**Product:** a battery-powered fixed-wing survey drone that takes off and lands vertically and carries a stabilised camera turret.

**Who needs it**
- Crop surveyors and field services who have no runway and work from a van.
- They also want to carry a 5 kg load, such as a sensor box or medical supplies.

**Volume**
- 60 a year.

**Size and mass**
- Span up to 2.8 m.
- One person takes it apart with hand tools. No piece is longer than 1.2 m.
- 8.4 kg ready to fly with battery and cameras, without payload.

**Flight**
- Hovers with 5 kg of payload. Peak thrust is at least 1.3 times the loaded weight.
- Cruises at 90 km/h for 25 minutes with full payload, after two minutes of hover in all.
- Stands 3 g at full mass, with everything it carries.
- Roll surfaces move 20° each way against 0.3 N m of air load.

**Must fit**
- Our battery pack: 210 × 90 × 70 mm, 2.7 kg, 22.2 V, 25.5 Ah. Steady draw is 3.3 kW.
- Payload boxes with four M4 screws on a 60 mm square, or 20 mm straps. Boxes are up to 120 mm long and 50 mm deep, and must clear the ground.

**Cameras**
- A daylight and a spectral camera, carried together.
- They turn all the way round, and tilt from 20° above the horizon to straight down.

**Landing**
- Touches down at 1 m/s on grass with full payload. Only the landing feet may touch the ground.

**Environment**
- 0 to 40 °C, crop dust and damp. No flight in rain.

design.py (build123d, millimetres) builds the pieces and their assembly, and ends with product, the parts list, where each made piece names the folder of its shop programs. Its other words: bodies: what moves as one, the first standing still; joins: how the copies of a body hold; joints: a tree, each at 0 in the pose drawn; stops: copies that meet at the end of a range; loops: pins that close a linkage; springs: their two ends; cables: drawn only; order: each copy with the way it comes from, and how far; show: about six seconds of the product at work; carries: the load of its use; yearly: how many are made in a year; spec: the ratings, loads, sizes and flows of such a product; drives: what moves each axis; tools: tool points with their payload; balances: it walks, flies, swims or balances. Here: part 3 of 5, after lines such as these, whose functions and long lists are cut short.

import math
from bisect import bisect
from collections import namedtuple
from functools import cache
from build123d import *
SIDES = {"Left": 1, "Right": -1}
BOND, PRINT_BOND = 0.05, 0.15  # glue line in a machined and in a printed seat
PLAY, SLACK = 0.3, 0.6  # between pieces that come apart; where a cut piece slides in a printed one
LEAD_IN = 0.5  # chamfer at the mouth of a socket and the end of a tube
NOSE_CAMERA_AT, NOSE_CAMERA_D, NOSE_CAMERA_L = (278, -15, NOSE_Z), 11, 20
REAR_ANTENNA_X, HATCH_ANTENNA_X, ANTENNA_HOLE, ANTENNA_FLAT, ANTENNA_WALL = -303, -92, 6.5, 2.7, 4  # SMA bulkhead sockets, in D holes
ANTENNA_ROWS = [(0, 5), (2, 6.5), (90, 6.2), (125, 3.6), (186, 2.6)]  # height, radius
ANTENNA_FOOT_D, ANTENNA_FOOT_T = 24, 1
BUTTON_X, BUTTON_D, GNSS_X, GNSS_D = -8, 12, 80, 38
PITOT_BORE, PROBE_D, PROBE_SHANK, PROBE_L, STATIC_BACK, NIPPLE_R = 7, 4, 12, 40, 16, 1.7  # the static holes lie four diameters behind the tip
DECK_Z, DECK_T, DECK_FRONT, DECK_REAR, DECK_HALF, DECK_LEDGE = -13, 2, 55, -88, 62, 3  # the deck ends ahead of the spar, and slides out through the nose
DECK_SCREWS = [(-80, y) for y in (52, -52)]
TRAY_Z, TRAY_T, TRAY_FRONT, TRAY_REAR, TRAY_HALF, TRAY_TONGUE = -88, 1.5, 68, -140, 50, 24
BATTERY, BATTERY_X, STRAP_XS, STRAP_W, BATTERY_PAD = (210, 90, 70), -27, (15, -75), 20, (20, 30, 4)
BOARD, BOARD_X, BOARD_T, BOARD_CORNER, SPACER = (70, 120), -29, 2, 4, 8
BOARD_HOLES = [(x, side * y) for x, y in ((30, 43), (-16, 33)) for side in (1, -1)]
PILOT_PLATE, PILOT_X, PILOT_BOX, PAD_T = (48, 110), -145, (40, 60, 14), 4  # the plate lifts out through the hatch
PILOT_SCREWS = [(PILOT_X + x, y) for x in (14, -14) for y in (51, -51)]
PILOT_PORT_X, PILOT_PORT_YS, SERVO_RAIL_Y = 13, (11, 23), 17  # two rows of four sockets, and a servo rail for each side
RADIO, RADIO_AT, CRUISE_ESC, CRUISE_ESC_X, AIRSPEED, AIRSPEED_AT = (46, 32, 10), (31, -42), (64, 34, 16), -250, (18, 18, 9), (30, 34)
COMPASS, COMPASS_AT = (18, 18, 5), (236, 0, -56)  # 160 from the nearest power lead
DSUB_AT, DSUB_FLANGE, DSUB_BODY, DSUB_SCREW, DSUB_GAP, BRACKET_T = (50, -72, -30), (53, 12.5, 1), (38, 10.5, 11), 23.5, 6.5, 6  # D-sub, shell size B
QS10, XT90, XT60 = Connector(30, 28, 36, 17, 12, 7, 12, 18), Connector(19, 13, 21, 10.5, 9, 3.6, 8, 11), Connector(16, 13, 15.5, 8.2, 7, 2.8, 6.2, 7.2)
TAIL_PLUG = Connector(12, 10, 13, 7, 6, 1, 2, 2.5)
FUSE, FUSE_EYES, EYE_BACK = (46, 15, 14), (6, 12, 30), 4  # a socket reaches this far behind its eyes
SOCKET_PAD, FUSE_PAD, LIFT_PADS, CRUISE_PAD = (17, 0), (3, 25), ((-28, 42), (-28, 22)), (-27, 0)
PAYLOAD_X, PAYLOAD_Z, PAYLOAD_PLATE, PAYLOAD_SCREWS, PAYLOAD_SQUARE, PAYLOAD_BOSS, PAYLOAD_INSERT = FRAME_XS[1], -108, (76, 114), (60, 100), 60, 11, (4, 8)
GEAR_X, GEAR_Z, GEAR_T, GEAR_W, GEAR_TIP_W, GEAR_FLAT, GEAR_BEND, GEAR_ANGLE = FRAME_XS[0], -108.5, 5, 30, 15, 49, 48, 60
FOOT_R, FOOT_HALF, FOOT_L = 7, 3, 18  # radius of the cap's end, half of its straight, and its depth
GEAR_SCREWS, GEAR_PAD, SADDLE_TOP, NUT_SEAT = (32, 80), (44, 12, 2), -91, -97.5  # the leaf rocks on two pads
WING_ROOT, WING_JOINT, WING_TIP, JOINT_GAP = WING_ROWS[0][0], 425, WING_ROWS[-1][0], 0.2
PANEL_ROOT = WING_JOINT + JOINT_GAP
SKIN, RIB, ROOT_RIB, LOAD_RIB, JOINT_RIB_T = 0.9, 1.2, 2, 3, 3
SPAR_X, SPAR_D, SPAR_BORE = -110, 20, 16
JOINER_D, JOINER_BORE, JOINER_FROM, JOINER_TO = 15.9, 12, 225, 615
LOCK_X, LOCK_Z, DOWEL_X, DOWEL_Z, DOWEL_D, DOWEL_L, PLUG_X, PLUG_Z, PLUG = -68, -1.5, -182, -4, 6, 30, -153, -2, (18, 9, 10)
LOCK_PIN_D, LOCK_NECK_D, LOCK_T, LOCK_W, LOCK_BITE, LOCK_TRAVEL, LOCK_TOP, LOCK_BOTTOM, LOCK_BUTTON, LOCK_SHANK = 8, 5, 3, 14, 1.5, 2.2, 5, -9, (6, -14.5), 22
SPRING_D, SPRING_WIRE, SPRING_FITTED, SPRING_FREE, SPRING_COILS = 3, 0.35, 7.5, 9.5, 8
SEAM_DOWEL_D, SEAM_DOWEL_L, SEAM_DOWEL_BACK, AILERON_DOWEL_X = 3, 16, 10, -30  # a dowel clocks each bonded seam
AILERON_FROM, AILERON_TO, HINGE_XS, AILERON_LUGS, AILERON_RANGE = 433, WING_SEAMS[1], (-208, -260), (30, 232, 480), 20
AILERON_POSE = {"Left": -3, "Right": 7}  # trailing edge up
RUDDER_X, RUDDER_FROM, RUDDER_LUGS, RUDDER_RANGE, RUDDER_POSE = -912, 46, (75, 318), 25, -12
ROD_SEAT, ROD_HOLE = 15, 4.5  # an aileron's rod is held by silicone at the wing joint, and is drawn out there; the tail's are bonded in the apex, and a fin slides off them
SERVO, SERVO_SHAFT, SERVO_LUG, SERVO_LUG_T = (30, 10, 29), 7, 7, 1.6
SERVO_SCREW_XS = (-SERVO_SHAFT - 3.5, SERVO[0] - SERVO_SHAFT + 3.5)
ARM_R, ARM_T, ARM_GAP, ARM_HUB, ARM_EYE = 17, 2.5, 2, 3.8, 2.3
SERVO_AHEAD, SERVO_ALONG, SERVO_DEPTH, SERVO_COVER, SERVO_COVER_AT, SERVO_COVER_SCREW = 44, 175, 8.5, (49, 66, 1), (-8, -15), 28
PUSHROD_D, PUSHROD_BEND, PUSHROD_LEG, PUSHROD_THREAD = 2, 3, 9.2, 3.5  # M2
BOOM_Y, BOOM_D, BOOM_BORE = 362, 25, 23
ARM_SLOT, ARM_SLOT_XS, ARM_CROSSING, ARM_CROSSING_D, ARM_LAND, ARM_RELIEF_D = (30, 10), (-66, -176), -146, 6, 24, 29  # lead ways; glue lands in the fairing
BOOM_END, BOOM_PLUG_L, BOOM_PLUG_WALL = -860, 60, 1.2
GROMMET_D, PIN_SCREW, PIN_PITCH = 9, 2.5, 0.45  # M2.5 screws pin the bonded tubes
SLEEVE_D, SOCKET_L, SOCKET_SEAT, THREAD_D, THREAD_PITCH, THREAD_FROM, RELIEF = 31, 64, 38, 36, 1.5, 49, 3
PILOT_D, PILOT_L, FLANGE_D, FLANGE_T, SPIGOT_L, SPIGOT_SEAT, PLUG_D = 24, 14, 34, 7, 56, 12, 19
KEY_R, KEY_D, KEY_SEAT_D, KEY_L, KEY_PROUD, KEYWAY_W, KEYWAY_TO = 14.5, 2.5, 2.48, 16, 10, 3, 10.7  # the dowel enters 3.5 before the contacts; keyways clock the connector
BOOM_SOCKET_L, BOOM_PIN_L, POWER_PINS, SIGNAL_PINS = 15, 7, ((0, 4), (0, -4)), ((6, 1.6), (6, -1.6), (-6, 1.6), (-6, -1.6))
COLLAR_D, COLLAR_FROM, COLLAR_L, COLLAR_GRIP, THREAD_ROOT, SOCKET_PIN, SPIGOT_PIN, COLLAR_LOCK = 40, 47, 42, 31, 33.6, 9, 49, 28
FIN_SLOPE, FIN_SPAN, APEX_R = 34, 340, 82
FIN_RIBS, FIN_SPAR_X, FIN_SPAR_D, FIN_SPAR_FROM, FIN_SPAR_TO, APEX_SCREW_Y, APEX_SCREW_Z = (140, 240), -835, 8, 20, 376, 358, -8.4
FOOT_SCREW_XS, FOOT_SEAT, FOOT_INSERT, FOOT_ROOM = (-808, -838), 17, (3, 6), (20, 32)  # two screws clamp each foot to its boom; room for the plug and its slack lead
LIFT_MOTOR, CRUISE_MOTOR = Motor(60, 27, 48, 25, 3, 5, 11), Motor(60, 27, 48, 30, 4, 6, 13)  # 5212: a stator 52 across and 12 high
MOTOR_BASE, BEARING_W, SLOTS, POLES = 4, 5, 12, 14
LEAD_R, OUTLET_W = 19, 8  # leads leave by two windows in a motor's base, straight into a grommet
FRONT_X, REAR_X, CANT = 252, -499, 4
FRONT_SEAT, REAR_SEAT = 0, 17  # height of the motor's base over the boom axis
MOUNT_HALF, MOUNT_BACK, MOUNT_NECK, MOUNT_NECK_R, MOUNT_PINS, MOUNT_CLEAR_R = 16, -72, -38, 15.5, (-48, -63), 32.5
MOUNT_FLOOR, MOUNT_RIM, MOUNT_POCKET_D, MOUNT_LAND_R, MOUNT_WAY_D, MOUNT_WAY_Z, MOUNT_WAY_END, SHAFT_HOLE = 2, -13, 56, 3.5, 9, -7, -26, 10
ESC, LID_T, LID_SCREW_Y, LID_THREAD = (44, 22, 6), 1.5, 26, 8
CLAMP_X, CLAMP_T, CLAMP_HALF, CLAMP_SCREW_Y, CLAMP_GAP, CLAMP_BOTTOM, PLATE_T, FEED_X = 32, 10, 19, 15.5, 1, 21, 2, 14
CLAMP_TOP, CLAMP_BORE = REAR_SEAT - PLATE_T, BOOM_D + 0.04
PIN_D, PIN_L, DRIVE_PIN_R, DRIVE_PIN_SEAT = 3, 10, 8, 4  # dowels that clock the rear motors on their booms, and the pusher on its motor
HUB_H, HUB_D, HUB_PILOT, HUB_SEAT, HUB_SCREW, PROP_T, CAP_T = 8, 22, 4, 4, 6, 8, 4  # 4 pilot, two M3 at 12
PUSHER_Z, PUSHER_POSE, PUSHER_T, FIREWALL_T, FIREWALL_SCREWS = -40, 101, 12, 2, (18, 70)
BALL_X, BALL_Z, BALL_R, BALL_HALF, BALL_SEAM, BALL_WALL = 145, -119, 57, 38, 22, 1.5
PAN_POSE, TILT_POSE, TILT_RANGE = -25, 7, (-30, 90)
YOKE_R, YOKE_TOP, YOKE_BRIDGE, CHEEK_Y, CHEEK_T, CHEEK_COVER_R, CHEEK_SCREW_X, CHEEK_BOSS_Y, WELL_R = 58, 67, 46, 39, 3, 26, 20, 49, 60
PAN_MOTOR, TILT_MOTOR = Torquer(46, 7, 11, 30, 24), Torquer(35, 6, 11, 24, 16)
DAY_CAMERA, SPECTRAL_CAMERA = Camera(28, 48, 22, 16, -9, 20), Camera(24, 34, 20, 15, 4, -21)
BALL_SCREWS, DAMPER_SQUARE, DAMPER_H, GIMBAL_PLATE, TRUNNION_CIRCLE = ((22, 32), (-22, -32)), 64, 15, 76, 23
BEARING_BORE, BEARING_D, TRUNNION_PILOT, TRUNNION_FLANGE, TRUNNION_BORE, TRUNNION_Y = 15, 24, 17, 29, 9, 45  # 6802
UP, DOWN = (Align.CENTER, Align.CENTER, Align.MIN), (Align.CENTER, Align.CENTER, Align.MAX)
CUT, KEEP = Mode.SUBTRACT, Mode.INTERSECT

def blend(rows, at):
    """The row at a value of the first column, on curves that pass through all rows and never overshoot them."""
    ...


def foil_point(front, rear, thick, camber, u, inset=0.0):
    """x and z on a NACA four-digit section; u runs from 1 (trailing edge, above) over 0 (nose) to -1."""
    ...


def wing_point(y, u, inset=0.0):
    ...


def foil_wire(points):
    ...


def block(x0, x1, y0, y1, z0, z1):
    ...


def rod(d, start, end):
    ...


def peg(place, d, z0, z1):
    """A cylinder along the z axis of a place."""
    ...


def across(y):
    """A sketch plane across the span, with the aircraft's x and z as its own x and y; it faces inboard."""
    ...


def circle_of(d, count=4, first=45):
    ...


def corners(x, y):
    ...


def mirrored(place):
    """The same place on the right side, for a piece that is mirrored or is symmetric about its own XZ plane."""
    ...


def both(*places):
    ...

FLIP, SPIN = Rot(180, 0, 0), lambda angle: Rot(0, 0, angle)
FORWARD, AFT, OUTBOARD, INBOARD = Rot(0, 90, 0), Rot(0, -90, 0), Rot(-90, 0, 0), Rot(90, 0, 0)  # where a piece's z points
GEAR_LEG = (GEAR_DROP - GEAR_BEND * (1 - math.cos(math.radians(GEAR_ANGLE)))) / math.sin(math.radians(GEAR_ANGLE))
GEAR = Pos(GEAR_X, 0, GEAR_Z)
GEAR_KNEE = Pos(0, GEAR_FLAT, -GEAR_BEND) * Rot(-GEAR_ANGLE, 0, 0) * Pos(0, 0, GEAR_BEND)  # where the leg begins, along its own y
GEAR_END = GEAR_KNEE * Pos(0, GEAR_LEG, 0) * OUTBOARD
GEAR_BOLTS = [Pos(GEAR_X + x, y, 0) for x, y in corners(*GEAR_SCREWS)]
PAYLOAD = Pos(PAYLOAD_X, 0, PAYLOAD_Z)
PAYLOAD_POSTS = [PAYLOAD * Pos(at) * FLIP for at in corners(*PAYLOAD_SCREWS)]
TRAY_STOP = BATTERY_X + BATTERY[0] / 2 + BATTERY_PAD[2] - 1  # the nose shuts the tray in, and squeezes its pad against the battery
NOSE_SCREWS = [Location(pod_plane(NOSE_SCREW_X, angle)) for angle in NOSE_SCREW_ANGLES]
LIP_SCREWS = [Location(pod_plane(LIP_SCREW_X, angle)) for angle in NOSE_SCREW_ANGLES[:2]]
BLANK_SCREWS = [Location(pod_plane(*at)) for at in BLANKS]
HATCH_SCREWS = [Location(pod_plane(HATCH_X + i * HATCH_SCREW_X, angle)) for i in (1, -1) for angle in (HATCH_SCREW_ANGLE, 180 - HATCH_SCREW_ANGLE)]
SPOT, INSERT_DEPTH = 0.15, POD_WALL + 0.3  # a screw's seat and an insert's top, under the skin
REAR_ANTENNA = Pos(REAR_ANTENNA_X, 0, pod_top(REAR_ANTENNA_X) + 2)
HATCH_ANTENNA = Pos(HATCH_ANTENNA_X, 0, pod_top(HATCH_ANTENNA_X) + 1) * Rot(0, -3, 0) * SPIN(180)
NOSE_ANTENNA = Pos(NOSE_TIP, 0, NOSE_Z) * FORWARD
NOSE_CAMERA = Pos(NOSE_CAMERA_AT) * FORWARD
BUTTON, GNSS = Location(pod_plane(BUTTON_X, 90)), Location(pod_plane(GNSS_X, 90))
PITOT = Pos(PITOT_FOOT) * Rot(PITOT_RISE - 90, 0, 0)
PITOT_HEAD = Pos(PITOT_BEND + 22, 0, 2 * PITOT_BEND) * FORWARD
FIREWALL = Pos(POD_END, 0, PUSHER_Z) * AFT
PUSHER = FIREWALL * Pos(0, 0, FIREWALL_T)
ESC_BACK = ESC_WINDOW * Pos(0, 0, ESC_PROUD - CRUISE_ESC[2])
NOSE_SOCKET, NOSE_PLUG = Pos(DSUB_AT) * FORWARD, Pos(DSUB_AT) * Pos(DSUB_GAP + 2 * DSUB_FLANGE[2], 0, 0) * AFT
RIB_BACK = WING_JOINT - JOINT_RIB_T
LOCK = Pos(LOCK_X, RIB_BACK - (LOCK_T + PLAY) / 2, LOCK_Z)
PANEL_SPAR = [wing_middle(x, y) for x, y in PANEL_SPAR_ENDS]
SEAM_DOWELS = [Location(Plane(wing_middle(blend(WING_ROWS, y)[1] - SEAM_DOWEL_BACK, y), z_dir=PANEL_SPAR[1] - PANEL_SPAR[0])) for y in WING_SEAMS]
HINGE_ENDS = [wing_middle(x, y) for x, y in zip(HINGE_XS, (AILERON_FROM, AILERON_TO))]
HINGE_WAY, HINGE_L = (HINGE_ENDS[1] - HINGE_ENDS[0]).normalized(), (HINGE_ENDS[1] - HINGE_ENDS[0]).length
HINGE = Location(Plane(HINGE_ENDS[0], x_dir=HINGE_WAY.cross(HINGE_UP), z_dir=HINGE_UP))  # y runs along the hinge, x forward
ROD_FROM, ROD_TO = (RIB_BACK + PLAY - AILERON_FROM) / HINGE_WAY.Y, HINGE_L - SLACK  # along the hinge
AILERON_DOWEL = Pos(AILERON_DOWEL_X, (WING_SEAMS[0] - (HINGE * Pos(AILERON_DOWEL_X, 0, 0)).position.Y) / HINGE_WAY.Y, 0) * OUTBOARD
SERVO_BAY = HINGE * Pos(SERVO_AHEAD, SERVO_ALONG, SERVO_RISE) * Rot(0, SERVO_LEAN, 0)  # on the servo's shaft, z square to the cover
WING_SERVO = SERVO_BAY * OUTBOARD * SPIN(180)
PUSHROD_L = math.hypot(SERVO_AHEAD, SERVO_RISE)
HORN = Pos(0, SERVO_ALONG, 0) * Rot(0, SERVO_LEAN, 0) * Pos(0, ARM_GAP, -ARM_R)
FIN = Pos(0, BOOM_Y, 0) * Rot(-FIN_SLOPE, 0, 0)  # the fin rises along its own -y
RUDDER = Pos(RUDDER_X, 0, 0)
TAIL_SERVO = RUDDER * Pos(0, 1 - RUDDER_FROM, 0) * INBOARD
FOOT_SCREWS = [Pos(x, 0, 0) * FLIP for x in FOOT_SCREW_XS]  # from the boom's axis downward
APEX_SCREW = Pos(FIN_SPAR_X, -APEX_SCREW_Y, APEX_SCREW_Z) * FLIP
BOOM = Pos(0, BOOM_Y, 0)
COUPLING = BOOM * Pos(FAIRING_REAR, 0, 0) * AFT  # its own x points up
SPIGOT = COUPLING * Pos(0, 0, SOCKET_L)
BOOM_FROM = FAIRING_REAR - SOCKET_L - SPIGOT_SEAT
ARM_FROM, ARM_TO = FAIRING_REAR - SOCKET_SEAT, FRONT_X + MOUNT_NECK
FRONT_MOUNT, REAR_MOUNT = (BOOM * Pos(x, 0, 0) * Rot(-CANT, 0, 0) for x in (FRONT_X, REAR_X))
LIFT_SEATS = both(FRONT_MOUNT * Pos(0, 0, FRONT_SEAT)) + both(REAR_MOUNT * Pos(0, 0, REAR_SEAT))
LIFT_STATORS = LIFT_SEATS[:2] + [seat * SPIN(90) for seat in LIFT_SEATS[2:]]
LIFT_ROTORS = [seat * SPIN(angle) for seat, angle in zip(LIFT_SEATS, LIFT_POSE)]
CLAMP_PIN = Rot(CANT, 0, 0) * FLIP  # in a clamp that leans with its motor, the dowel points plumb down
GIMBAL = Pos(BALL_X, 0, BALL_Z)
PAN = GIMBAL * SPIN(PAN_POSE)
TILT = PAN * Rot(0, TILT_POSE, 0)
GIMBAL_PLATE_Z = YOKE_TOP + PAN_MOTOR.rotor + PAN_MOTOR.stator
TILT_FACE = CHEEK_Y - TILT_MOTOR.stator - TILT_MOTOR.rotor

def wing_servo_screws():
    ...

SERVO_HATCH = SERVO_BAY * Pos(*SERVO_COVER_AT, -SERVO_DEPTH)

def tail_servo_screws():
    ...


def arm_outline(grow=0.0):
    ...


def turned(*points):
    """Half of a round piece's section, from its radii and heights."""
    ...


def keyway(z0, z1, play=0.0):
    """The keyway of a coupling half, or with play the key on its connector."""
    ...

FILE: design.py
def make_battery_tray():
    """Slides in on the pod's rails up to their stops, and the nose closes on its tongue"""
    with BuildPart() as tray:
        with BuildSketch() as outline:
            with Locations((TRAY_FRONT, 0)):
                Rectangle(TRAY_FRONT - TRAY_REAR, 2 * TRAY_HALF, align=(Align.MAX, Align.CENTER))
                Rectangle(TRAY_STOP - PLAY - TRAY_FRONT, TRAY_TONGUE, align=(Align.MIN, Align.CENTER))
            fillet(outline.vertices(), 4)
            with Locations(*[(x, side * (BATTERY[1] / 2 + 5)) for x in STRAP_XS for side in (1, -1)]):
                RectangleRounded(STRAP_W + 4, 10, 1.5, mode=CUT)
            with Locations(((TRAY_FRONT + TRAY_REAR) / 2, 0)):
                with GridLocations(50, 0, 4, 1):
                    RectangleRounded(38, 64, 8, mode=CUT)
        extrude(amount=TRAY_T)
    return tray.part


def make_joint_rib():
    """Faces both sides of each wing joint"""
    points = [wing_point(WING_JOINT, 0.92 * k / 12, SKIN + 0.4) for k in range(-12, 13)]
    hinge = HINGE_ENDS[0] + HINGE_WAY * (WING_JOINT - AILERON_FROM) / HINGE_WAY.Y
    with BuildPart() as plate:
        with BuildSketch(Plane.XZ):
            add(Face(foil_wire([Vector(p.X, p.Z) for p in points])))
            for x, z, d in ((SPAR_X, 0, JOINER_D + SLACK), (LOCK_X, LOCK_Z, LOCK_PIN_D + SLACK), (DOWEL_X, DOWEL_Z, DOWEL_D + SLACK), (hinge.X, hinge.Z, ROD_HOLE)):
                with Locations((x, z)):
                    Circle(d / 2, mode=CUT)
            with Locations((PLUG_X, PLUG_Z)):
                Rectangle(PLUG[0] + 2 * PLAY, PLUG[1] + 2 * PLAY, mode=CUT)
        extrude(amount=JOINT_RIB_T / 2, both=True)
    return plate.part


def make_lock_plate():
    """Drops into the lock pin's groove; its tongue is the button under the wing"""
    with BuildPart() as plate:
        with BuildSketch(Plane.XZ):
            with Locations((0, LOCK_TOP)):
                RectangleRounded(LOCK_W, LOCK_TOP - LOCK_BOTTOM, 1, align=(Align.CENTER, Align.MAX))
                RectangleRounded(LOCK_BUTTON[0], LOCK_TOP - LOCK_BUTTON[1], 1.5, align=(Align.CENTER, Align.MAX))
            with Locations((0, -LOCK_TRAVEL)):
                SlotCenterToCenter(2 * (LOCK_TRAVEL - LOCK_BITE), LOCK_PIN_D + PLAY, rotation=90, mode=CUT)
        extrude(amount=LOCK_T / 2, both=True)
    return plate.part


def make_power_board():
    """Heavy copper, with main switch, fuses, current sensor and four regulators"""
    lift = [((x, side * y), XT60.hole, XT60.pitch) for x, y in LIFT_PADS for side in SIDES.values()]
    with BuildPart() as board:
        with BuildSketch():
            RectangleRounded(*BOARD, BOARD_CORNER)
            with Locations(*BOARD_HOLES):
                Circle(1.6, mode=CUT)
            for at, hole, pitch in [(SOCKET_PAD, QS10.hole, QS10.pitch), (FUSE_PAD, *FUSE_EYES[::2]), (CRUISE_PAD, XT90.hole, XT90.pitch), *lift]:
                with Locations(at):
                    with GridLocations(0, pitch, 1, 2):
                        Circle(hole / 2, mode=CUT)
        extrude(amount=BOARD_T)
    return board.part


# ---------------------------------------------------------------- bent and coiled pieces

def gear_flat():
    """Half of the leaf's level middle, with the lugs of two bolts."""
    with BuildSketch() as flat:
        Rectangle(GEAR_W, GEAR_FLAT, align=(Align.CENTER, Align.MIN))
        with Locations((0, GEAR_SCREWS[1] / 2)):
            RectangleRounded(*GEAR_PAD[:2], 4)
        fillet(flat.vertices().filter_by_position(Axis.X, -GEAR_W / 2 - 0.1, GEAR_W / 2 + 0.1).filter_by_position(Axis.Y, 1, GEAR_FLAT - 1), 2)
        with Locations(*corners(*GEAR_SCREWS)[::2]):
            Circle(2.25, mode=CUT)
    return flat.sketch


def gear_leg():
    """A leg from its knee: it tapers to the width of its cap."""
    side = [(GEAR_W / 2, 0), (GEAR_TIP_W / 2, GEAR_LEG - FOOT_L), (GEAR_TIP_W / 2, GEAR_LEG)]
    with BuildSketch() as leg:
        Polygon(*side, *[(-x, y) for x, y in reversed(side)], align=None)
    return leg.sketch


def make_gear_bow():
    with BuildPart() as bow:
        extrude(gear_flat(), GEAR_T / 2, both=True)
        with BuildSketch(across(GEAR_FLAT)):
            Rectangle(GEAR_W, GEAR_T)
        revolve(axis=Axis((0, GEAR_FLAT, -GEAR_BEND), (-1, 0, 0)), revolution_arc=GEAR_ANGLE)
        extrude(GEAR_KNEE * gear_leg(), GEAR_T / 2, both=True)
        mirror(about=Plane.XZ)
    return bow.part


def make_pushrod():
    """A hard-drawn wire with a threaded leg at each end, which passes through arm or horn"""
    with BuildPart() as wire:
        with BuildLine():
            FilletPolyline((0, 0, PUSHROD_LEG), (0, 0, 0), (PUSHROD_L, 0, 0), (PUSHROD_L, 0, PUSHROD_LEG), radius=PUSHROD_BEND)
        with BuildSketch(Plane.XY.offset(PUSHROD_LEG)):
            Circle(PUSHROD_D / 2)
        sweep()
    return wire.part


def make_tube(d, bore, length, holes=()):
    """A tube along z; holes are cross holes (distance, diameter, bearing) through one wall."""
    with BuildPart() as tube:
        with BuildSketch():
            Circle(d / 2)
            if bore:
                Circle(bore / 2, mode=CUT)
        extrude(amount=length)
        for z, size, bearing in holes:
            add(peg(Pos(0, 0, z) * SPIN(bearing) * FORWARD, size, 0, d), mode=CUT)
    return tube.part


def make_carbon_tube(d, bore, length, holes=()):
    with BuildPart() as tube:
        add(make_tube(d, bore, length, holes))
        chamfer([end.outer_wire().edge() for end in tube.faces().filter_by(Plane.XY)], LEAD_IN)
    return tube.part


@cache
def make_front_arm():
    """The left boom from coupling to front mount, along z, with x pointing down. The spar through it sets the motor's cant and the coupling's dowel"""
    pins = [(FRONT_X + x - ARM_FROM, PIN_SCREW + 0.1, side * 90 - CANT) for x in MOUNT_PINS for side in (1, -1)]
    crossings = [(x - ARM_FROM, d, side * 90) for x, d in ((SPAR_X, SPAR_D + 2 * BOND), (ARM_CROSSING, ARM_CROSSING_D)) for side in (1, -1)]
    with BuildPart() as arm:
        add(make_carbon_tube(BOOM_D, BOOM_BORE, ARM_TO - ARM_FROM, [(SOCKET_SEAT - SOCKET_PIN, PIN_SCREW + 0.1, 0), *pins, *crossings]))
        with BuildSketch(Plane.XZ):
            with Locations(*[(0, x - ARM_FROM) for x in ARM_SLOT_XS]):
                SlotOverall(*ARM_SLOT, rotation=90)
        extrude(amount=BOOM_D, mode=CUT)
    return arm.part


def make_rear_boom():
    """Along z from its spigot, with x pointing up; every hole is in its underside"""
    holes = [(SPIGOT_PIN - SPIGOT_SEAT, PIN_SCREW + 0.1), (BOOM_FROM - REAR_X - CLAMP_X, PIN_D + 0.1), (BOOM_FROM - REAR_X - FEED_X, GROMMET_D), *[(BOOM_FROM - x, 3.4) for x in FOOT_SCREW_XS]]
    return make_carbon_tube(BOOM_D, BOOM_BORE, BOOM_FROM - BOOM_END, [(z, d, 180) for z, d in holes])


def make_lock_spring():
    return make_tube(SPRING_D, SPRING_D - 2 * SPRING_WIRE, SPRING_FITTED)


# ---------------------------------------------------------------- bought: drives

def motor_levels(motor):
    """Underside and top of the lamination stack, and the outside radius of its teeth."""
    return MOTOR_BASE + 3.5, motor.height - 7.5, motor.d / 2 - 4


def motor_bearings(motor):
    return 1, motor.height - 6 - BEARING_W


def make_stator(motor):
    low, high, r = motor_levels(motor)
    with BuildPart() as stator:
        with BuildSketch():
            Circle(motor.base_d / 2)
            with PolarLocations(motor.base_d / 2, 2):
                SlotCenterToCenter(motor.base_d - 2 * LEAD_R, OUTLET_W, mode=CUT)
        extrude(amount=MOTOR_BASE)
        Cylinder(motor.bearing_d / 2 + 2, motor.height - 6, align=UP)
        with BuildSketch(Plane.XY.offset(low)):
            Circle(r)
            Circle(r - 1.5, mode=CUT)
            with PolarLocations(r, SLOTS, 180 / SLOTS):
                Rectangle(5, 2, mode=CUT)
            with PolarLocations(r / 2, SLOTS):
                Rectangle(r - 1, 3.5)
            Circle(r - 11)
        extrude(amount=high - low)
        Hole(motor.bearing_d / 2 - 1)
        add([peg(Pos(), motor.bearing_d, -1, motor_bearings(motor)[0] + BEARING_W), peg(Pos(), motor.bearing_d, motor_bearings(motor)[1], motor.height)], mode=CUT)
        add([peg(Pos(at), motor.bolt, 0, MOTOR_BASE) for at in circle_of(motor.bolt_circle)], mode=CUT)
    return stator.part


def make_winding(motor):
    low, high, r = motor_levels(motor)
    with BuildPart() as winding:
        with BuildSketch(Plane.YZ.offset(r - 10)) as coil:
            with Locations((0, (low + high) / 2)):
                RectangleRounded(7, high - low + 4, 2)
                Rectangle(3.6, high - low, mode=CUT)
        one = extrude(amount=8, mode=Mode.PRIVATE)
        with PolarLocations(0, SLOTS):
            add(one)
        with BuildSketch(Plane.XY.offset(low - 2.5)):
            Circle(r - 7)
            Circle(r - 9, mode=CUT)
        extrude(amount=1.5)
    return winding.part


def make_magnet_ring(motor):
    r = motor.d / 2
    with BuildPart() as ring:
        with BuildSketch(Plane.XY.offset(MOTOR_BASE + 1)):
            Circle(r)
            Circle(r - 1.5, mode=CUT)
            with PolarLocations(r - 2.3, POLES):
                Rectangle(2.2, 8.5)
        extrude(amount=motor.height - MOTOR_BASE - 5)
    return ring.part


def make_end_bell(motor, stud=0):
    """The spoked top of an outrunner with its shaft; a pusher's shaft goes on as a stud, between the seats of two dowels."""
    r, top, shaft = motor.d / 2, motor.height, motor.shaft / 2
    nose = [(shaft, top), (shaft, top + stud), (0, top + stud)] if stud else [(HUB_PILOT / 2 - 0.02, top), (HUB_PILOT / 2 - 0.02, top + 3), (0, top + 3)]
    with BuildPart() as bell:
        revolve(turned((0, 0.2), (shaft + 1, 0.2), (shaft + 1, 0.95), (shaft - 0.02, 0.95), (shaft - 0.02, top - 5.95), (shaft + 1, top - 5.95), (shaft + 1, top - 5.6),
                       (10, top - 5.6), (12, top - 2.5), (r - 3, top - 2.5), (r - 2, top - 4), (r, top - 4), (r, top - 2), (r - 3, top), *nose), Axis.Z)
        with BuildSketch(Plane.XY.offset(top)) as vents:
            Circle(r - 5)
            Circle(14, mode=CUT)
            with PolarLocations(r / 2, 6):
                Rectangle(r, 5, mode=CUT)
            fillet(vents.vertices(), 2)
        extrude(amount=-4, mode=CUT)
        add([peg(Pos(side * DRIVE_PIN_R, 0, 0), PIN_D, top - DRIVE_PIN_SEAT, top) if stud else peg(Pos(side * HUB_SCREW, 0, 0), 3, top - 6, top) for side in (1, -1)], mode=CUT)
    return bell.part


def make_propeller(blade, hub_t, hand, bore, hole_r, hole_d):
    """Two twisted blades on a hub that stands on z = 0; hand 1 turns anticlockwise seen from above."""
    sections = []
    for k in range(13):
        r, chord, angle, thick = blend(blade, blade[0][0] + (blade[-1][0] - blade[0][0]) * math.sin(k * math.pi / 30) / math.sin(12 * math.pi / 30))
        lead = chord * (0.5 - 0.12 * min(k, 2) / 2)
        outline = [foil_point(50, -50, 100 * thick / chord, 3 * min(k, 2) / 2, j / 5) for j in range(-5, 6)]
        c, s = math.cos(math.radians(angle)), math.sin(math.radians(angle))
        flat = [((p.X - 50) * chord / 100 + lead, p.Z * chord / 100) for p in outline]
        sections.append(foil_wire([Vector(r, hand * (u * c - v * s), hub_t / 2 + u * s + v * c) for u, v in flat]))
    with BuildPart() as propeller:
        Cylinder(HUB_D / 2 + 1, hub_t, align=UP)
        with PolarLocations(0, 2):
            add(Solid.make_loft(sections))
        Hole(bore / 2)
        with PolarLocations(hole_r, 2):
            Hole(hole_d / 2)
    return propeller.part


def make_servo():
    """A flat wing servo; its shaft leaves the face z = 0"""
    length, thick, height = SERVO
    with BuildPart() as case:
        with Locations((length / 2 - SERVO_SHAFT, 0, -height / 2)):
            Box(length, thick, height)
            chamfer(case.edges().filter_by(Axis.Z), 0.8)
            Box(length + 2 * SERVO_LUG, SERVO_LUG_T, 8)
        add([rod(2.4, (x, -5, -height / 2), (x, 5, -height / 2)) for x in SERVO_SCREW_XS], mode=CUT)
        Hole(2.5, 6)
    return case.part


def make_servo_arm():
    with BuildPart() as arm:
        with BuildSketch(Plane.XY.offset(ARM_GAP)):
            add(arm_outline())
            with Locations((ARM_R, 0)):
                Circle(PUSHROD_D / 2 + 0.05, mode=CUT)
        extrude(amount=ARM_T)
        add(peg(Pos(), 4.94, -5.95, ARM_GAP))
    return arm.part


def make_torquer_stator(motor):
    with BuildPart() as stator:
        Cylinder(motor.d / 2, motor.stator - 0.3, align=UP)
        Cylinder(5, motor.stator + motor.rotor - 3, align=UP)
        add([peg(Pos(at), 2.5, 0, 5) for at in circle_of(motor.stator_circle)], mode=CUT)
    return stator.part


def make_torquer_rotor(motor):
    top = motor.stator + motor.rotor
    with BuildPart() as rotor:
        add(peg(Pos(), motor.d, motor.stator, top))
        chamfer(rotor.edges().sort_by(Axis.Z)[-1], 1)
        add(peg(Pos(), 10.06, 0, top - 2.95), mode=CUT)
        add([peg(Pos(at), 2.5, top - 5, top) for at in circle_of(motor.rotor_circle)], mode=CUT)
    return rotor.part


# ---------------------------------------------------------------- bought: electrics and fittings

def make_case(size, radius=2):
    """An electronic unit or a pad, standing on z = 0."""
    with BuildPart() as case:
        with BuildSketch():
            RectangleRounded(*size[:2], radius)
        extrude(amount=size[2])
    return case.part


def make_finned_case(size):
    with BuildPart() as case:
        add(make_case(size))
        with Locations((0, 0, size[2])):
            with GridLocations(0, 4, 1, int(size[1] / 4) - 1):
                Box(size[0], 2, 8, mode=CUT)
    return case.part


def make_autopilot():
    with BuildPart() as unit:
        add(make_case(PILOT_BOX, 4))
        chamfer(unit.faces().sort_by(Axis.Z)[-1].edges(), 1.5)
        with Locations((0, 0, PILOT_BOX[2])):  # keyed sockets
            with Locations(*[at for y in PILOT_PORT_YS for at in corners(2 * PILOT_PORT_X, 2 * y)]):
                Box(5, 10, 6, mode=CUT)
            with GridLocations(0, 2 * SERVO_RAIL_Y, 1, 2):
                Box(8, 16, 6, mode=CUT)
    return unit.part


def make_battery():
    with BuildPart() as pack:
        Box(*BATTERY, align=UP)
        fillet(pack.edges().filter_by(Axis.X), 3)
    return pack.part


def make_connector(kind, plug):
    """One half of a pair, lying on z = 0 with the parting at x = 0; the plug's nose, keyed by two bevels, goes into the socket's shroud"""
    length, grip = kind.plug_l if plug else -kind.socket_l, 0.04 * plug
    with BuildPart() as half:
        with BuildSketch(Plane.YZ):
            with Locations((0, kind.h / 2)):
                RectangleRounded(kind.w, kind.h, 2)
        extrude(amount=length)
        with BuildSketch(Plane.YZ) as nose:
            with Locations((0, kind.h / 2)):
                Rectangle(kind.w - 2.5 + grip, kind.h - 2.5 + grip)
            chamfer(nose.vertices().group_by(Axis.X)[0], kind.h / 5)
        extrude(amount=-kind.nose, mode=Mode.ADD if plug else CUT)
    return half.part


def make_dsub(pins):
    """One half of the nose's connector; the back of its flange is z = 0"""
    with BuildPart() as half:
        Box(*DSUB_BODY, align=DOWN)
        with BuildSketch():
            RectangleRounded(*DSUB_FLANGE[:2], 1)
            with Locations((DSUB_SCREW, 0), (-DSUB_SCREW, 0)):
                Circle(1.3, mode=CUT)
        extrude(amount=DSUB_FLANGE[2])
        with BuildSketch(Plane.XY.offset(DSUB_FLANGE[2])) as shell:
            Trapezoid(38.4, 8, 80)
            fillet(shell.vertices(), 2)
            if pins:
                inner = shell.sketch_local
                offset(amount=0.6)
                add(offset(inner, 0.05, mode=Mode.PRIVATE), mode=CUT)
        extrude(amount=DSUB_GAP - 0.5)
    return half.part


def make_pitot_tube():
    """A pitot-static probe: one nipple leads to the hole in its tip, the other to the holes in its sides."""
    shank, r, tip = PITOT_BORE / 2 - 0.1, PROBE_D / 2, PROBE_SHANK + PROBE_L
    static = Vector(-r / 2, 0, tip - STATIC_BACK)
    with BuildPart() as tube:
        revolve(turned((0, 0), (shank, 0), (shank, PROBE_SHANK), (r, PROBE_SHANK + 4), (r, tip - 2), (r / 2, tip), (0, tip)), Axis.Z)
        add([peg(Pos(side * NIPPLE_R, 0, 0), 2, -4, 0) for side in (1, -1)])
        add([rod(0.8, (NIPPLE_R, 0, -5), (0, 0, tip + 1)), rod(0.8, (-NIPPLE_R, 0, -5), static + Vector(0, 0, 1)), rod(0.6, static - Vector(0, r, 0), static + Vector(0, r, 0))], mode=CUT)
    return tube.part


def make_nose_camera():
    """The pilot's forward view; its lens is at z = 0."""
    with BuildPart() as camera:
        Cylinder(NOSE_CAMERA_D / 2, NOSE_CAMERA_L, align=DOWN)
        chamfer(camera.edges().sort_by(Axis.Z)[-1], LEAD_IN)
        Hole(NOSE_CAMERA_D / 2 - 2, 1)
    return camera.part


def make_grommet():
    """Lines a lead's hole in a wall that stands on z = 0"""
    r, bore = GROMMET_D / 2 + 0.1, 3.9
    with BuildPart() as grommet:
        revolve(turned((bore, -1.2), (r + 1.2, -1.2), (r + 1.2, 0), (r, 0), (r, PLATE_T), (bore, PLATE_T)), Axis.Z)
    return grommet.part


def make_strap():
    with BuildPart() as strap:
        with BuildSketch(Plane.YZ):
            with Locations((0, (BATTERY[2] + TRAY_T) / 2)):
                RectangleRounded(BATTERY[1] + 2, BATTERY[2] + TRAY_T + 2, 1.5)
                Rectangle(BATTERY[1], BATTERY[2] + TRAY_T, mode=CUT)
        extrude(amount=STRAP_W / 2, both=True)
    return strap.part


def make_camera(camera):
    """Looks along z from its flange."""
    with BuildPart() as unit:
        Box(camera.side, camera.side, camera.length, align=DOWN)
        chamfer(unit.edges().filter_by(Axis.Z), 2)
        with BuildSketch():
            SlotCenterToCenter(camera.side + 8, 7, rotation=90)
            with Locations(*[(0, side * (camera.side / 2 + 4)) for side in (1, -1)]):
                Circle(1.25, mode=CUT)
        extrude(amount=-2)
        Cylinder(camera.lens_d / 2, camera.lens_l, align=UP)
        with Locations((0, 0, camera.lens_l)):
            Hole(camera.lens_d / 2 - 2, 1.5)
    return unit.part


def make_antenna(elbow=False):
    """A rod antenna with an SMA nut; the one on the nose stands up from a knuckle."""
    rod_at = Pos(0, 0, 20) * Rot(0, -84, 0) * Pos(0, 0, 2) if elbow else Pos(0, 0, 7)
    with BuildPart() as whip:
        revolve(turned((0, 0), *[(r, z) for z, r in ANTENNA_ROWS], (0, ANTENNA_ROWS[-1][0])), Axis.Z)
        fillet(whip.edges().sort_by(Axis.Z)[-1], 2)
    with BuildPart() as antenna:
        Cylinder(5.5, 8, align=UP)
        if elbow:
            add([peg(Pos(), 9, 8, 20), rod(13, (0, -5.5, 20), (0, 5.5, 20))])
        add(rod_at * whip.part)
        add(peg(Pos(), 6.35, 0, 6), mode=CUT)
    return antenna.part


def make_antenna_socket():
    """An angled SMA bulkhead socket; z = 0 is the outer face of the wall."""
    with BuildPart() as socket:
        add([peg(Pos(), 6.35, -ANTENNA_WALL, 7), peg(Pos(), 9.5, -ANTENNA_WALL - 1.5, -ANTENNA_WALL)])
        with Locations((0, 0, -ANTENNA_WALL - 1.5)):
            Box(6.5, 6.5, 6.5, align=DOWN)
        add(block(-5, 5, ANTENNA_FLAT - BOND, 5, -ANTENNA_WALL, 8), mode=CUT)
    return socket.part


def make_button():
    with BuildPart() as button:
        revolve(turned((0, -16), (BUTTON_D / 2, -16), (BUTTON_D / 2, 0), (11, 0), (11, 1), (10, 2), (7.5, 2), (7.5, 0.8), (6, 0.8), (6, 2.2), (0, 2.5)), Axis.Z)
    return button.part


def make_gnss():
    with BuildPart() as puck:
        revolve(turned((0, -14), (GNSS_D / 2 - 3.3, -14), (GNSS_D / 2 - 3.3, -3), (GNSS_D / 2, -3), (GNSS_D / 2, -0.8), (GNSS_D / 2 - 4, 0.5), (0, 0.5)), Axis.Z)
    return puck.part


def make_boom_socket():
    """Two power poles, the throttle wire and three servo poles; the contacts float 0.3 in a keyed body"""
    with BuildPart() as socket:
        Cylinder(PLUG_D / 2 - BOND, BOOM_SOCKET_L, align=DOWN)
        add(keyway(-BOOM_SOCKET_L, 0, BOND))
        with Locations(*POWER_PINS):
            CounterSinkHole(1.8, 2.4, BOOM_PIN_L + 1, 90)
        with Locations(*SIGNAL_PINS):
            CounterSinkHole(0.55, 1.1, BOOM_PIN_L - 1, 90)
    return socket.part


def make_boom_plug():
    with BuildPart() as plug:
        Cylinder(PLUG_D / 2 - BOND, BOOM_SOCKET_L, align=UP)
        add(keyway(0, BOOM_SOCKET_L, BOND))
        with Locations(*POWER_PINS):
            Cylinder(1.75, BOOM_PIN_L, align=DOWN)
        with Locations(*SIGNAL_PINS):
            Cylinder(0.5, BOOM_PIN_L - 2, align=DOWN)
    return plug.part

def make_servo_plug(pins):
    """One half of a servo's connector at a wing joint; its face is z = 0"""
    with BuildPart() as plug:
        Box(PLUG[0], PLUG[1], PLUG[2] + JOINT_RIB_T, align=DOWN)
        with GridLocations(4, 0, 3, 1):
            if pins:
                Cylinder(0.5, 5, align=UP)
            else:
                Hole(0.55, 6)
    return plug.part


def make_gear_foot():
    """A cap with a thick, round end; the leaf ends at z = 0."""
    with BuildPart() as foot:
        with BuildSketch():
            SlotCenterToCenter(2 * FOOT_HALF, 2 * FOOT_R)
        extrude(amount=-FOOT_L)
        add([rod(2 * FOOT_R, (-FOOT_HALF, 0, 0), (FOOT_HALF, 0, 0)), *(Pos(side * FOOT_HALF, 0, 0) * Solid.make_sphere(FOOT_R) for side in (1, -1))])
        Box(GEAR_TIP_W - 0.4, GEAR_T - 0.4, FOOT_L, align=DOWN, mode=CUT)
    return foot.part


def make_damper():
    with BuildPart() as damper:
        revolve(turned((1.5, 0), (5, 0), (5, 3), (4, DAMPER_H / 2), (5, DAMPER_H - 3), (5, DAMPER_H), (1.5, DAMPER_H), (1.5, DAMPER_H + 4), (0, DAMPER_H + 4), (0, 5), (1.5, 5)), Axis.Z)
    return damper.part


# ---------------------------------------------------------------- bought: standard parts

HEADS = {"ISO4762": {2.5: (4.5, 2.5), 3: (5.5, 3), 4: (7, 4)}, "ISO7380": {2.5: (4.7, 1.4), 3: (5.7, 1.65), 4: (7.6, 2.2)}, "TAPPING": {2.2: (4.2, 1.83), 2.9: (5.5, 2.41)}}


@cache
def make_screw(name):
    standard, size = name.split()
    d, length = map(float, size.lstrip("M").split("x"))
    across_head, high = HEADS[standard][d]
    r = across_head / 2
    crown = [(r, 0.9 * high), (0.9 * r, high)] if standard == "ISO4762" else [(r, 0.2 * high), (0.85 * r, 0.6 * high), (0.45 * r, high)]
    tip = [(0.1 * d, -length), (d / 2, 0.8 * d - length)] if standard == "TAPPING" else [(0.38 * d, -length), (d / 2, 0.12 * d - length)]
    with BuildPart() as screw:
        revolve(turned((0, -length), *tip, (d / 2, 0), (r, 0), *crown, (0, high)), Axis.Z)
        with BuildSketch(Plane.XY.offset(high)):
            RegularPolygon(0.36 * d, 6)
        extrude(amount=-0.55 * high, mode=CUT)
    return screw.part


def make_set_screw(d, length):
    with BuildPart() as screw:
        Cylinder(d / 2, length, align=DOWN)
        chamfer(screw.edges().sort_by(Axis.Z)[0], 0.12 * d)
        with BuildSketch():
            RegularPolygon(d / 4, 6, major_radius=False)
        extrude(amount=-d / 2, mode=CUT)
    return screw.part


def make_nut(d, flats, height, collar=0.0):
    with BuildPart() as nut:
        with BuildSketch():
            RegularPolygon(flats / 2, 6, major_radius=False)
        extrude(amount=height)
        if collar:
            Cylinder(0.47 * flats, collar, align=UP)
        Hole(d / 2)
    return nut.part


def make_insert(d, length):
    with BuildPart() as insert:
        Cylinder(d / 2 + 0.5, length, align=DOWN)
        Hole(d / 2)
    return insert.part


def make_clinch_nut():
    with BuildPart() as nut:
        revolve(turned((2, -0.9), (2.7, -0.9), (2.7, 0), (3.95, 0), (3.95, 2), (2, 2)), Axis.Z)
    return nut.part


def make_dowel(d, length):
    with BuildPart() as dowel:
        Cylinder(d / 2, length, align=UP)
        chamfer(dowel.edges().filter_by(GeomType.CIRCLE), d / 10)
    return dowel.part


# ---------------------------------------------------------------- the place of every copy, in aircraft coordinates

def handed(name, *places):
    """Places of a mirrored pair."""
    return {f"Left {name}": list(places), f"Right {name}": [mirrored(at) for at in places]}


def posed(build):
    """Places on both wings of what moves with an aileron; build gets the turn about the hinge."""
    return [*build(Rot(0, AILERON_POSE["Left"], 0)), *map(mirrored, build(Rot(0, AILERON_POSE["Right"], 0)))]


def servo_arm(turn):
    return SERVO_BAY * turn * OUTBOARD * SPIN(90)


def pushrod(turn):
    eye, horn = servo_arm(turn) * Pos(ARM_R, 0, ARM_GAP + ARM_T + PUSHROD_BEND + PLAY), HINGE * turn * HORN * Pos(0, ARM_T + PUSHROD_BEND + PLAY, 0)
    return Location(Plane(eye.position, x_dir=horn.position - eye.position, z_dir=-HINGE_WAY))


DECK_TOP = DECK_Z + DECK_T
BOARD_TOP = DECK_TOP + SPACER + BOARD_T
BOARD_POSTS = [Pos(BOARD_X + x, y, DECK_Z) for x, y in BOARD_HOLES]
on_board = lambda pad: Pos(BOARD_X + pad[0], pad[1], BOARD_TOP)
BATTERY_SOCKET = on_board(SOCKET_PAD) * Pos(QS10.socket_l - EYE_BACK, 0, 0)
CRUISE_SOCKET = on_board(CRUISE_PAD) * SPIN(180) * Pos(XT90.socket_l - EYE_BACK, 0, 0)
LIFT_SOCKETS = both(*[on_board(pad) * SPIN(180) * Pos(XT60.socket_l - EYE_BACK, 0, 0) for pad in LIFT_PADS])
TAIL_SOCKETS = both(BOOM * Pos(BOOM_END, 0, -TAIL_PLUG.h / 2) * SPIN(180))
BATTERY_TOP = TRAY_Z + TRAY_T + BATTERY[2]
GEAR_HEADS = [at * Pos(0, 0, GEAR_Z - GEAR_T / 2) * FLIP for at in GEAR_BOLTS]
ANTENNAS = [REAR_ANTENNA, HATCH_ANTENNA, NOSE_ANTENNA]
ANTENNA_NUTS = [REAR_ANTENNA * Pos(0, 0, ANTENNA_FOOT_T), *ANTENNAS[1:]]
LID = FRONT_MOUNT * Pos(0, 0, MOUNT_RIM - LID_T)
CLAMPS = [REAR_MOUNT * Pos(side * CLAMP_X, 0, 0) for side in (1, -1)]
RUDDER_TURN = FIN * RUDDER * Rot(0, RUDDER_POSE, 0)
RUDDER_ARM = RUDDER_TURN * Pos(0, 1 - RUDDER_FROM, 0) * INBOARD * SPIN(180)
ROTOR_TOPS = [at * Pos(0, 0, LIFT_MOTOR.height) for at in LIFT_ROTORS]
PUSHER_ROTOR = PUSHER * SPIN(PUSHER_POSE)
PUSHER_FACE = PUSHER_ROTOR * Pos(0, 0, CRUISE_MOTOR.height + PUSHER_T)
CLAMP_BOLTS = both(*[REAR_MOUNT * Pos(at) for at in corners(2 * CLAMP_X, 2 * CLAMP_SCREW_Y)])
PAN_STATOR = GIMBAL * Pos(0, 0, GIMBAL_PLATE_Z) * FLIP
TILT_STATOR = Pos(0, CHEEK_Y, 0) * INBOARD
TRUNNION = PAN * Pos(0, -TRUNNION_Y, 0) * OUTBOARD
DAMPERS = [GIMBAL * Pos(x, y, GIMBAL_PLATE_Z) for x, y in corners(DAMPER_SQUARE, DAMPER_SQUARE)]
CAMERAS = [TILT * Pos(BALL_SEAM, camera.y, camera.z) * FORWARD for camera in (DAY_CAMERA, SPECTRAL_CAMERA)]
HERE = [Location()]

PLACES = {
    # Pod
    "Pod": HERE, "Nose frame": HERE, "Nose": HERE, "Hatch": HERE,
    "Shell insert": [at * Pos(0, 0, -INSERT_DEPTH) for at in NOSE_SCREWS + HATCH_SCREWS],
    "Shell screw": [at * Pos(0, 0, -SPOT) for at in NOSE_SCREWS + HATCH_SCREWS],
    "Lip screw": [at * Pos(0, 0, -SPOT) for at in LIP_SCREWS], "Blanking screw": [at * Pos(0, 0, -SPOT) for at in BLANK_SCREWS],
    "Hatch gasket": HERE, "Nose camera": [NOSE_CAMERA],
    "Antenna socket": ANTENNAS, "Antenna foot": [REAR_ANTENNA], "Antenna nut": ANTENNA_NUTS,
    "Antenna": [at * Pos(0, 0, 1.6) for at in ANTENNA_NUTS[:2]], "Nose antenna": [NOSE_ANTENNA * Pos(0, 0, 1.6)],
    "Arming button": [BUTTON * Pos(0, 0, -0.8)], "Button nut": [BUTTON * Pos(0, 0, -3) * FLIP],
    "Nose socket": [NOSE_SOCKET], "Nose plug": [NOSE_PLUG],
    "Connector screw": [at * Pos(side * DSUB_SCREW, 0, DSUB_FLANGE[2]) for at in (NOSE_SOCKET, NOSE_PLUG) for side in (1, -1)],
    "Satellite receiver": [GNSS], "Compass": [Pos(COMPASS_AT)], "Pitot mast": [PITOT], "Pitot tube": [PITOT * PITOT_HEAD * Pos(0, 0, -PROBE_SHANK)],
    "Gear bow": [GEAR], "Gear foot": both(GEAR * GEAR_END), "Gear pad": both(GEAR * Pos(0, GEAR_SCREWS[1] / 2, GEAR_T / 2)), "Gear washer": GEAR_HEADS,
    "Gear screw": [at * Pos(0, 0, 0.8) for at in GEAR_HEADS], "Gear nut": [at * Pos(0, 0, NUT_SEAT) for at in GEAR_BOLTS],
    "Payload insert": PAYLOAD_POSTS, "Payload plate": [PAYLOAD * Pos(0, 0, -PLATE_T)], "Payload screw": [at * Pos(0, 0, PLATE_T) for at in PAYLOAD_POSTS],
    "Payload nut": [PAYLOAD * Pos(at) for at in corners(PAYLOAD_SQUARE, PAYLOAD_SQUARE)],
    # Avionics and battery
    "Deck": [Pos(0, 0, DECK_Z)], "Autopilot plate": [Pos(PILOT_X, 0, DECK_Z)], "Deck screw": [Pos(x, y, DECK_TOP) for x, y in DECK_SCREWS + PILOT_SCREWS],
    "Board spacer": [at * Pos(0, 0, DECK_T) for at in BOARD_POSTS], "Power board": [Pos(BOARD_X, 0, DECK_TOP + SPACER)],
    "Spacer screw": [at * FLIP for at in BOARD_POSTS] + [at * Pos(0, 0, BOARD_TOP - DECK_Z) for at in BOARD_POSTS],
    "Battery socket": [BATTERY_SOCKET], "Battery plug": [BATTERY_SOCKET], "Main fuse": [on_board(FUSE_PAD) * SPIN(90)],
    "Lift socket": LIFT_SOCKETS, "Lift plug": LIFT_SOCKETS, "Cruise socket": [CRUISE_SOCKET], "Cruise plug": [CRUISE_SOCKET],
    "Autopilot pad": [Pos(PILOT_X, 0, DECK_TOP)], "Autopilot": [Pos(PILOT_X, 0, DECK_TOP + PAD_T)],
    "Radio": [Pos(*RADIO_AT, DECK_TOP)], "Cruise controller": [ESC_BACK], "Airspeed sensor": [Pos(*AIRSPEED_AT, DECK_TOP)],
    "Battery tray": [Pos(0, 0, TRAY_Z)], "Battery": [Pos(BATTERY_X, 0, TRAY_Z + TRAY_T)], "Strap": [Pos(x, 0, TRAY_Z) for x in STRAP_XS],
    "Battery pad": [Pos(TRAY_STOP, 0, TRAY_Z + 4 + BATTERY_PAD[0] / 2) * AFT],
    # Centre wing
    "Main spar": [Pos(SPAR_X, -RIB_BACK, 0) * OUTBOARD], **handed("centre wing", Location()),
    "Joint rib": both(Pos(0, WING_JOINT - JOINT_RIB_T / 2, 0), Pos(0, PANEL_ROOT + JOINT_RIB_T / 2, 0)),
    "Lock plate": both(LOCK), "Lock spring": both(LOCK * Pos(0, 0, LOCK_TOP)), "Wing socket": both(Pos(PLUG_X, WING_JOINT, PLUG_Z) * OUTBOARD),
    # Outer wings
    **handed("wing root", Location()), **handed("wing middle", Location()), **handed("wing tip", Location()),
    "Panel spar": both(Location(Plane(PANEL_SPAR[0], z_dir=PANEL_SPAR[1] - PANEL_SPAR[0]))), "Joiner": both(Pos(SPAR_X, JOINER_FROM, 0) * OUTBOARD),
    "Lock pin": both(Pos(LOCK_X, PANEL_ROOT, LOCK_Z) * INBOARD), "Wing dowel": both(Pos(DOWEL_X, PANEL_ROOT + JOINT_RIB_T + 10, DOWEL_Z) * INBOARD),
    "Wing plug": both(Pos(PLUG_X, PANEL_ROOT, PLUG_Z) * INBOARD), "Aileron hinge rod": both(HINGE * Pos(0, ROD_FROM, 0) * OUTBOARD),
    "Seam dowel": [at * Pos(0, 0, -SEAM_DOWEL_L / 2) for at in both(*SEAM_DOWELS) + posed(lambda turn: [HINGE * turn * AILERON_DOWEL])],
    **{f"{side} {half} aileron": [at] for half in ("inner", "outer") for side, at in zip(SIDES, posed(lambda turn: [HINGE * turn]))},
    "Servo": both(WING_SERVO) + both(FIN * TAIL_SERVO), "Servo arm": posed(lambda turn: [servo_arm(turn)]) + both(RUDDER_ARM),
    "Servo screw": both(*wing_servo_screws()) + both(*[FIN * at for at in tail_servo_screws()]),
    "Servo cover": both(SERVO_HATCH), "Servo cover screw": both(*[SERVO_HATCH * Pos(12, side * SERVO_COVER_SCREW, 0) * FLIP for side in (1, -1)]),
    "Pushrod": posed(lambda turn: [pushrod(turn)]),
    "Pushrod nut": posed(lambda turn: [pushrod(turn) * Pos(x, 0, PUSHROD_BEND + ARM_T + 2 * PLAY) for x in (0, PUSHROD_L)]),
    # Booms
    **handed("front arm", BOOM * Pos(ARM_FROM, 0, 0) * FORWARD), "Front mount": both(FRONT_MOUNT),
    "Cooling plate": both(LID), "Cooling plate screw": both(*[LID * Pos(0, side * LID_SCREW_Y, 0) * FLIP for side in (1, -1)]),
    "Lift controller": both(LID * Pos(0, 0, LID_T)) + both(REAR_MOUNT * Pos(0, 0, -CLAMP_BOTTOM)),
    "Coupling socket": both(COUPLING), "Coupling dowel": both(SPIGOT * Pos(KEY_R, 0, -KEY_PROUD)),
    "Boom socket": both(SPIGOT * Pos(0, 0, -PILOT_L - 0.5)), "Boom plug": both(SPIGOT * Pos(0, 0, -PILOT_L)),
    "Coupling spigot": both(SPIGOT), "Collar": both(COUPLING * Pos(0, 0, COLLAR_FROM)), "Rear boom": both(SPIGOT * Pos(0, 0, SPIGOT_SEAT)),
    "Collar screw": both(COUPLING * Pos(0, 0, COLLAR_FROM + COLLAR_LOCK) * AFT * Pos(0, 0, SLEEVE_D / 2 + 4)),
    "Boom end": both(BOOM * Pos(BOOM_END, 0, 0) * FORWARD), "Tail socket": TAIL_SOCKETS, "Tail plug": TAIL_SOCKETS,
    "Grommet": [at for seat in (FRONT_MOUNT * Pos(LEAD_R, 0, FRONT_SEAT - MOUNT_FLOOR), REAR_MOUNT * Pos(0, -LEAD_R, CLAMP_TOP),
                                BOOM * Pos(REAR_X + FEED_X, 0, -BOOM_D / 2), FIREWALL * Pos(0, LEAD_R, 0)) for at in both(seat)],
    "Coupling screw": both(*[at * AFT * Pos(0, 0, SLEEVE_D / 2) for at in (COUPLING * Pos(0, 0, SOCKET_PIN), SPIGOT * Pos(0, 0, SPIGOT_PIN))]),
    "Mount screw": both(*[FRONT_MOUNT * Pos(x, 0, 0) * way * Pos(0, 0, MOUNT_NECK_R) for x in MOUNT_PINS for way in (OUTBOARD, INBOARD)]),
    "Boom clamp": CLAMPS + [mirrored(at) * SPIN(180) for at in CLAMPS], "Clamp pin": both(CLAMPS[0] * CLAMP_PIN * Pos(0, 0, CLAMP_BOTTOM - PIN_L - PLAY)),
    "Motor plate": both(REAR_MOUNT * Pos(0, 0, CLAMP_TOP), REAR_MOUNT * FLIP * Pos(0, 0, CLAMP_BOTTOM)),
    "Clamp screw": [at * Pos(0, 0, REAR_SEAT) for at in CLAMP_BOLTS], "Clamp nut": [at * FLIP * Pos(0, 0, CLAMP_BOTTOM + PLATE_T) for at in CLAMP_BOLTS],
    # Lift drives: front left, front right, rear left, rear right
    "Lift stator": LIFT_STATORS, "Lift winding": LIFT_STATORS, "Lift magnet ring": LIFT_ROTORS, "Lift end bell": LIFT_ROTORS,
    "Lift bearing": [at * Pos(0, 0, z) for at in LIFT_SEATS for z in motor_bearings(LIFT_MOTOR)],
    "Lift motor screw": [seat * Pos(x, y, -floor) * FLIP for seat, floor in zip(LIFT_SEATS, (MOUNT_FLOOR, MOUNT_FLOOR, PLATE_T, PLATE_T)) for x, y in circle_of(LIFT_MOTOR.bolt_circle)],
    **{f"{colour} {name}": [ROTOR_TOPS[k] * Pos(0, 0, z) for k in rotors] for colour, rotors in (("Black", (0, 3)), ("Red", (1, 2)))
       for name, z in (("hub", 0), ("hub cap", HUB_H + PROP_T))},
    "Clockwise propeller": [ROTOR_TOPS[k] * Pos(0, 0, HUB_H) for k in (0, 3)], "Anticlockwise propeller": [ROTOR_TOPS[k] * Pos(0, 0, HUB_H) for k in (1, 2)],
    "Propeller screw": [at * Pos(side * HUB_SCREW, 0, HUB_H + PROP_T + CAP_T) for at in ROTOR_TOPS for side in (1, -1)],
    # Cruise drive
    "Firewall": [FIREWALL], "Firewall insert": [FIREWALL * Pos(at) for at in corners(*FIREWALL_SCREWS)], "Firewall screw": [PUSHER * Pos(at) for at in corners(*FIREWALL_SCREWS)],
    "Cruise stator": [PUSHER * SPIN(90)], "Cruise winding": [PUSHER * SPIN(90)], "Cruise magnet ring": [PUSHER_ROTOR], "Cruise end bell": [PUSHER_ROTOR],
    "Cruise bearing": [PUSHER * Pos(0, 0, z) for z in motor_bearings(CRUISE_MOTOR)],
    "Cruise motor screw": [FIREWALL * Pos(at) * FLIP for at in circle_of(CRUISE_MOTOR.bolt_circle)],
    "Drive pin": [PUSHER_ROTOR * Pos(side * DRIVE_PIN_R, 0, CRUISE_MOTOR.height - DRIVE_PIN_SEAT) for side in (1, -1)],
    "Pusher propeller": [PUSHER_FACE * FLIP], "Pusher washer": [PUSHER_FACE], "Pusher nut": [PUSHER_FACE * Pos(0, 0, 1.6)],
    # Tail
    "Tail apex": HERE, **handed("fin", FIN), **handed("ruddervator", RUDDER_TURN), "Skid": both(BOOM),
    "Fin spar": both(FIN * Pos(FIN_SPAR_X, -FIN_SPAR_FROM, 0) * INBOARD), "Tail hinge rod": both(FIN * RUDDER * Pos(0, -FIN_SPAN - ROD_SEAT, 0) * OUTBOARD),
    "Foot insert": both(*[BOOM * at * Pos(0, 0, BOOM_BORE / 2 - PRINT_BOND - 0.2) for at in FOOT_SCREWS]),
    "Foot screw": both(*[BOOM * at * Pos(0, 0, FOOT_SEAT) for at in FOOT_SCREWS]), "Apex screw": both(FIN * APEX_SCREW),
    # Gimbal
    "Damper insert": [at * Pos(0, 0, PLATE_T + DAMPER_H) * FLIP for at in DAMPERS], "Damper": [at * Pos(0, 0, PLATE_T) for at in DAMPERS],
    "Gimbal plate": [GIMBAL * Pos(0, 0, GIMBAL_PLATE_Z)], "Gimbal plate screw": [at * FLIP for at in DAMPERS],
    "Gimbal controller": [GIMBAL * Pos(-28, 0, GIMBAL_PLATE_Z + PLATE_T)],
    "Pan stator": [PAN_STATOR], "Pan rotor": [PAN_STATOR * SPIN(-PAN_POSE)], "Tilt stator": [PAN * TILT_STATOR], "Tilt rotor": [TILT * TILT_STATOR],
    "Pan stator screw": [GIMBAL * Pos(x, y, GIMBAL_PLATE_Z + PLATE_T) for x, y in circle_of(PAN_MOTOR.stator_circle)],
    "Pan rotor screw": [PAN * Pos(x, y, YOKE_TOP - 4) * FLIP for x, y in circle_of(PAN_MOTOR.rotor_circle)],
    "Tilt stator screw": [PAN * OUTBOARD * Pos(x, y, CHEEK_Y + CHEEK_T) for x, y in circle_of(TILT_MOTOR.stator_circle)],
    "Tilt rotor screw": [TILT * OUTBOARD * Pos(x, y, TILT_FACE - 2.5) * FLIP for x, y in circle_of(TILT_MOTOR.rotor_circle)],
    "Yoke": [PAN], "Cheek cover": [PAN, PAN * SPIN(180)],
    "Cheek screw": [PAN * way * Pos(side * CHEEK_SCREW_X, 0, CHEEK_BOSS_Y + 2) for way in (OUTBOARD, INBOARD) for side in (1, -1)],
